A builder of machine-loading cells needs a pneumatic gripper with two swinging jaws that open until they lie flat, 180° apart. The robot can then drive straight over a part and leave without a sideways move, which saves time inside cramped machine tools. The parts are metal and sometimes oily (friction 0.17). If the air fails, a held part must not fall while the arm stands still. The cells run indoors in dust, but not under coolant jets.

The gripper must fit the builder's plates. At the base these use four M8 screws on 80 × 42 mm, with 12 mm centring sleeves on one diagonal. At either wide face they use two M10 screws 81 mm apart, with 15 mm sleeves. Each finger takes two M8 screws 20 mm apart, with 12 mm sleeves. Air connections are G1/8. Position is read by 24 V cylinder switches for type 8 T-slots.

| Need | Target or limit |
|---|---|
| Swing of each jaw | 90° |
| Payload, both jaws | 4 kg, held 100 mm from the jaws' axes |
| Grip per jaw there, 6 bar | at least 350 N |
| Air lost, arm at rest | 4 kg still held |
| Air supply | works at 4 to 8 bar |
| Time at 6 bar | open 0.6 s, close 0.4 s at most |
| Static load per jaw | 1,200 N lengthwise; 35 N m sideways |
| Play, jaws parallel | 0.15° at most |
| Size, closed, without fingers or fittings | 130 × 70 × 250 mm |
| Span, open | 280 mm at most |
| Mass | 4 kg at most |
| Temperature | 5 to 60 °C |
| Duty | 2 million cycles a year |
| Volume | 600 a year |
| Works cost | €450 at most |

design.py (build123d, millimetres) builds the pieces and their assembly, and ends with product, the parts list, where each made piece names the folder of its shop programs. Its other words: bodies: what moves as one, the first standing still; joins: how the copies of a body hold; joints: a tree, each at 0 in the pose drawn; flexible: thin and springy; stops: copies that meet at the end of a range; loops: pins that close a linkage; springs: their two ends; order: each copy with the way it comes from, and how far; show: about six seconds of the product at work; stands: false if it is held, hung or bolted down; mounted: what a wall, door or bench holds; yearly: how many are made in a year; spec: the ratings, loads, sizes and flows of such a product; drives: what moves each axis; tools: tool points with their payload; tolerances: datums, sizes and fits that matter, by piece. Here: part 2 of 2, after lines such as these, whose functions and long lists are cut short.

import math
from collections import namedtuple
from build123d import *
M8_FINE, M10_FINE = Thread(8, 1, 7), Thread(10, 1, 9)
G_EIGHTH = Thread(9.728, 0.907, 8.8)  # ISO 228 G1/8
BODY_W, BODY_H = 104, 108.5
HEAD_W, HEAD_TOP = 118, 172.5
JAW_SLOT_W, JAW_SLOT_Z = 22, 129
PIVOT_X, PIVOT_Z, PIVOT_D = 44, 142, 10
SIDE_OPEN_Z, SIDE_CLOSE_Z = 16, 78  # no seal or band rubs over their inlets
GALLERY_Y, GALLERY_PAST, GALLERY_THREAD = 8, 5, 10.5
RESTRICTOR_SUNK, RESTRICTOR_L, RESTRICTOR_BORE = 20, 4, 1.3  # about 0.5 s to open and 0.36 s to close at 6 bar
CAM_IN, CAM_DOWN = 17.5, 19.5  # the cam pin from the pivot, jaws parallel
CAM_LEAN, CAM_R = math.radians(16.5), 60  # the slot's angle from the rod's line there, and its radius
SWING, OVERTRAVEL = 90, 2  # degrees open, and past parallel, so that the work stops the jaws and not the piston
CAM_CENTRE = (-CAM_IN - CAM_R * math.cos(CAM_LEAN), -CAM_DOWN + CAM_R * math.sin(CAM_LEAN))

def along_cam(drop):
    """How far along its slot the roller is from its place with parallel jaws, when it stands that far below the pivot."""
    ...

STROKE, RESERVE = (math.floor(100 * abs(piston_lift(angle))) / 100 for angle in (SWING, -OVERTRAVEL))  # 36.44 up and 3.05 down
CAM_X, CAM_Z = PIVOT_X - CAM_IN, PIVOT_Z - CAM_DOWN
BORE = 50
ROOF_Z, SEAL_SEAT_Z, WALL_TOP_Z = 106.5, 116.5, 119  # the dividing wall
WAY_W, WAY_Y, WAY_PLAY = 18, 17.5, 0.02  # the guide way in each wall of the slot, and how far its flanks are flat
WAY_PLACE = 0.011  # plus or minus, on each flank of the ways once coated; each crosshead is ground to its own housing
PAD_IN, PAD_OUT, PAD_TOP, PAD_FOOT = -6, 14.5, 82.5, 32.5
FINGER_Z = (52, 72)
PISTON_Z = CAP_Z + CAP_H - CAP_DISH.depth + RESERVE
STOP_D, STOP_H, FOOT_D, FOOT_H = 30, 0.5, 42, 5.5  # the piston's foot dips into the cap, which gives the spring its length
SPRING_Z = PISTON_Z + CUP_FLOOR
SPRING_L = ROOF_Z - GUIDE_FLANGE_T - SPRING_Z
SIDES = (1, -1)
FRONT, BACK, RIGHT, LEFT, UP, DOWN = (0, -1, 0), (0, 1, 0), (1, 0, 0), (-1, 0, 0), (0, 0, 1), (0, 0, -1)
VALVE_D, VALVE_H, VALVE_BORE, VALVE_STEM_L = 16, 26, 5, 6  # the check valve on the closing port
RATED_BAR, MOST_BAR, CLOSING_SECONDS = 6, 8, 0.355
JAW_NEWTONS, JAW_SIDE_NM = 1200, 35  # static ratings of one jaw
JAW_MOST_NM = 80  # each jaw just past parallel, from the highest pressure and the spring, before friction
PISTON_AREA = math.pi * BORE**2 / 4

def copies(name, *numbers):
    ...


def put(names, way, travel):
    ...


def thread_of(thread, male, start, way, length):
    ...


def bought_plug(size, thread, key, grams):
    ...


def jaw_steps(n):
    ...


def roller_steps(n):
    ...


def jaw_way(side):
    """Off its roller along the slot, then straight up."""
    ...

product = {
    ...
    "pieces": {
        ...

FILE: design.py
        "Port plug": bought_plug("G1/8", G_EIGHTH, 5, 3.6),
        "Base plug": bought_plug("M8x1", M8_FINE, 4, 2.5),
        "Cover plug": bought_plug("M10x1", M10_FINE, 5, 3.9),
        "Check valve": {"bought": "pilot-operated check valve G1/8, 10 bar, swivel elbow with G1/8 inlet, M5 pilot port and hand vent, brass, thread coated with sealant",
                        "material": "brass CW617N", "finish": "brass", "grams": 50, "threads": thread_of(G_EIGHTH, True, (0, 0, 0), DOWN, VALVE_STEM_L)},
    },
    "bodies": {
        "frame": ["Housing-1"],
        "piston": ["Piston-1", "Piston rod-1", "Rod O-ring-1", "Piston seal-1", "Magnet ring-1", "Guide band-1", "Crosshead-1", "Crosshead screw-1",
                   "Buffer-1", *copies("Cam pin", 1, 2), *copies("Needles", 1, 2)],
        "right roller": ["Cam roller-1", "Needle cup-1"],
        "left roller": ["Cam roller-2", "Needle cup-2"],
        "right jaw": ["Jaw-1", *copies("Jaw bush", 1, 2)],
        "left jaw": ["Jaw-2", *copies("Jaw bush", 3, 4)],
    },
    # All screws, the cover's plug and the rod's thread go in with medium-strength thread locker.
    "joins": [
        ["Rod bush-1", "Spring guide-1", "press"], ["Spring guide-1", "Housing-1", "press"], ["Buffer-1", "Piston-1", "press"], ["Buffer-2", "Spring guide-1", "press"],
        *[[f"Needle cup-{n}", f"Cam roller-{n}", "press"] for n in (1, 2)],
        *[[f"Jaw bush-{n}", f"Jaw-{(n + 1) // 2}", "press"] for n in (1, 2, 3, 4)],
        *[[pin, "Crosshead-1", "press"] for pin in copies("Cam pin", 1, 2)],
        *[[piece, "Housing-1", "press"] for piece in copies("Cover dowel", 1, 2) + copies("Pivot pin", 1, 2)],
        *[[f"{name}-{n}", "Housing-1", "glue"] for name in ("Restrictor", "Port plug", "Base plug") for n in (1, 2)],  # sealant in the thread, which a key undoes
        ["Check valve-1", "Housing-1", "glue"],  # sealant in the thread here too
        ["Retaining ring-1", "Housing-1", "snap"],  # set into its groove with pliers
    ],
    "joints": [
        {"name": "piston", "type": "slide", "on": "frame", "moves": "piston", "at": [0, 0, ROOF_Z], "axis": UP, "range": [-RESERVE, STROKE]},
        {"name": "right jaw", "type": "hinge", "on": "frame", "moves": "right jaw", "at": [PIVOT_X, 0, PIVOT_Z], "axis": BACK, "range": [-OVERTRAVEL, SWING]},
        {"name": "left jaw", "type": "hinge", "on": "frame", "moves": "left jaw", "at": [-PIVOT_X, 0, PIVOT_Z], "axis": FRONT, "range": [-OVERTRAVEL, SWING]},
        # Each roller turns on its pin (the loops) and runs along its jaw's slot, which is a swing about the centre of the slot's arc
        *[{"name": f"{hand} roller", "type": "hinge", "on": f"{hand} jaw", "moves": f"{hand} roller", "at": [side * (PIVOT_X + CAM_CENTRE[0]), 0, PIVOT_Z + CAM_CENTRE[1]], "axis": [0, side, 0],
           "range": [round(math.degrees(along_cam(drop) / CAM_R), 2) for drop in (0, CAM_DOWN + RESERVE)]} for hand, side in (("right", 1), ("left", -1))],
    ],
    "loops": [{"between": [f"{hand} roller", "piston"], "at": [side * CAM_X, 0, CAM_Z], "axis": BACK} for hand, side in (("right", 1), ("left", -1))],
    "stops": [{"joint": "piston", "at": -RESERVE, "between": ["Piston-1", "End cap-1"]}, {"joint": "piston", "at": STROKE, "between": ["Piston-1", "Spring guide-1"]}],
    "springs": [{"copy": "Closing spring-1", "from": ["frame", [0, 0, SPRING_Z + SPRING_L]], "to": ["piston", [0, 0, SPRING_Z]]}],
    # Supply: filtered air at 4 to 8 bar from a 5/2 valve outside. The lower side port opens the jaws and pilots the check valve, through which the upper closes them; vented, the spring closes them.
    # There are no wires inside: 24 V cylinder switches are accessories that slide into the T-slots and read the piston's magnet.
    "drives": [{"joint": "piston", "by": ["Housing-1", "Piston-1"], "rated": round(PISTON_AREA * RATED_BAR / 10), "peak": round(PISTON_AREA * MOST_BAR / 10),
                "speed": round((STROKE + RESERVE) / CLOSING_SECONDS), "brake": False}],
    "tools": [{"on": f"Jaw-{n}", "at": [side * (PIVOT_X + PAD_IN), 0, PIVOT_Z + FINGER_Z[1]], "payload_kg": 2} for n, side in ((1, 1), (2, -1))],  # 4 kg between both jaws
    "order": [
        {"put": ["Housing-1"]},
        put(["Rod seal-1"], DOWN, 125),
        {"group": "guide", "steps": [{"put": ["Spring guide-1"]}, put(["Rod bush-1"], UP, 20), put(["Buffer-2"], DOWN, 10)]},
        put(["@guide"], DOWN, 120), put(["Closing spring-1"], DOWN, 110),  # the guide is pressed home on a mandrel that pilots in the wall
        {"group": "rod", "steps": [{"put": ["Piston rod-1"]}, put(["Rod O-ring-1"], DOWN, 25)]},
        {"group": "piston", "steps": [{"put": ["Piston-1"]}, put(["@rod"], UP, 25),  # tightened by the rod's socket, with the bare piston in soft jaws
                                      put(["Guide band-1"], DOWN, 30), put(["Magnet ring-1"], DOWN, 25), put(["Piston seal-1"], DOWN, 20), put(["Buffer-1"], DOWN, 10)]},
        put(["@piston"], DOWN, 135),  # a screw jack, bolted to the base's four threads, drives it in against the spring and stays until the crosshead holds it
        {"group": "right roller", "steps": roller_steps(1)}, {"group": "left roller", "steps": roller_steps(2)},
        {"group": "crosshead", "steps": [{"put": ["Crosshead-1"]}, put(["@right roller"], RIGHT, 25), put(["Cam pin-1"], FRONT, 30),  # the pins are pressed flush on a flat anvil
                                         put(["@left roller"], LEFT, 25), put(["Cam pin-2"], FRONT, 30)]},
        put(["@crosshead"], UP, 65), put(["Crosshead screw-1"], UP, 65),  # ways, cam slots and jaw flanks are greased with high-pressure grease first
        {"group": "right jaw", "steps": jaw_steps(1)}, {"put": ["@right jaw"], "path": jaw_way(1)}, put(["Pivot pin-1"], FRONT, 70),
        {"group": "left jaw", "steps": jaw_steps(2)}, {"put": ["@left jaw"], "path": jaw_way(-1)}, put(["Pivot pin-2"], FRONT, 70),
        put(copies("Pivot lock screw", 1, 2), UP, 35),
        {"group": "cap", "steps": [{"put": ["End cap-1"]}, put(["Cap O-ring-1"], UP, 10)]},
        put(["@cap"], DOWN, 25), put(["Retaining ring-1"], DOWN, 15),  # a block between the jaws carries the spring, so cap and ring go in and come out unloaded
        put(copies("Cover dowel", 1, 2), UP, 15), put(["Cover-1"], UP, 60), put(copies("Cover screw", 1, 2, 3, 4), UP, 30), put(["Cover plug-1"], UP, 15),
        put(copies("Grease plug", 1, 2) + copies("Port plug", 1, 2), FRONT, 20), put(copies("Base plug", 1, 2), DOWN, 15),
        put(copies("Restrictor", 1, 2), RIGHT, 30),
        put(["Check valve-1"], RIGHT, 30),
    ],
    "show": [{"move": {"piston": STROKE}, "seconds": 1.5}, {"move": {"piston": 0}, "seconds": 1.2},
             {"move": {"piston": STROKE}, "seconds": 0.8}, {"move": {"piston": STROKE / 3}, "seconds": 1}, {"move": {"piston": 0}, "seconds": 1.5}],
    "tolerances": {"Housing": {"features": [{"at": [side * WAY_W / 2, wall * (JAW_SLOT_W / 2 + WAY_Y) / 2, PIVOT_Z], "place": WAY_PLACE} for side in SIDES for wall in SIDES]}},
    "stands": False,
    # Bolted to the robot by its base or its cross holes. The standard centring sleeves, and the tee and tube for the check valve's pilot, come loose in the box and are left out with the bolts
    "mounted": ["Housing-1"],
    "spec": {
        "grams": 3570,
        "size": [HEAD_W / 2 + BODY_W / 2 + VALVE_H, None, PIVOT_Z + PAD_TOP],  # with the check valve; HEAD_W wide without it
        "mates": [["Housing-1", "G1/8"], ["Housing-1", "M10"], ["Jaw-1", "M8"]],
        "loads": [{"in": "Housing-1", "bar": MOST_BAR},
                  *[{"on": f"Jaw-{n}", "newtons": JAW_NEWTONS, "way": UP, "at": [side * (PIVOT_X + PAD_IN), 0, PIVOT_Z + FINGER_Z[0]]} for n, side in ((1, 1), (2, -1))],
                  {"on": "Jaw-1", "newtons": round(1000 * JAW_SIDE_NM / FINGER_Z[1]), "way": BACK, "at": [PIVOT_X + PAD_IN, 0, PIVOT_Z + FINGER_Z[1]]},
                  *[{"joint": joint, "newton_metres": JAW_MOST_NM} for joint in ("right jaw", "left jaw")]],
        "flows": [{"of": "air", "bar": MOST_BAR, "in": [BODY_W / 2 - 2, -GALLERY_Y, SIDE_OPEN_Z], "out": [-FOOT_D / 2 + 3, 0, PISTON_Z - 1], "bore": RESTRICTOR_BORE},
                  {"of": "air", "bar": MOST_BAR, "in": [BODY_W / 2 - 2, GALLERY_Y, SIDE_CLOSE_Z], "out": [BORE / 2 - 3, 0, ROOF_Z - 10], "bore": RESTRICTOR_BORE}],
    },
}
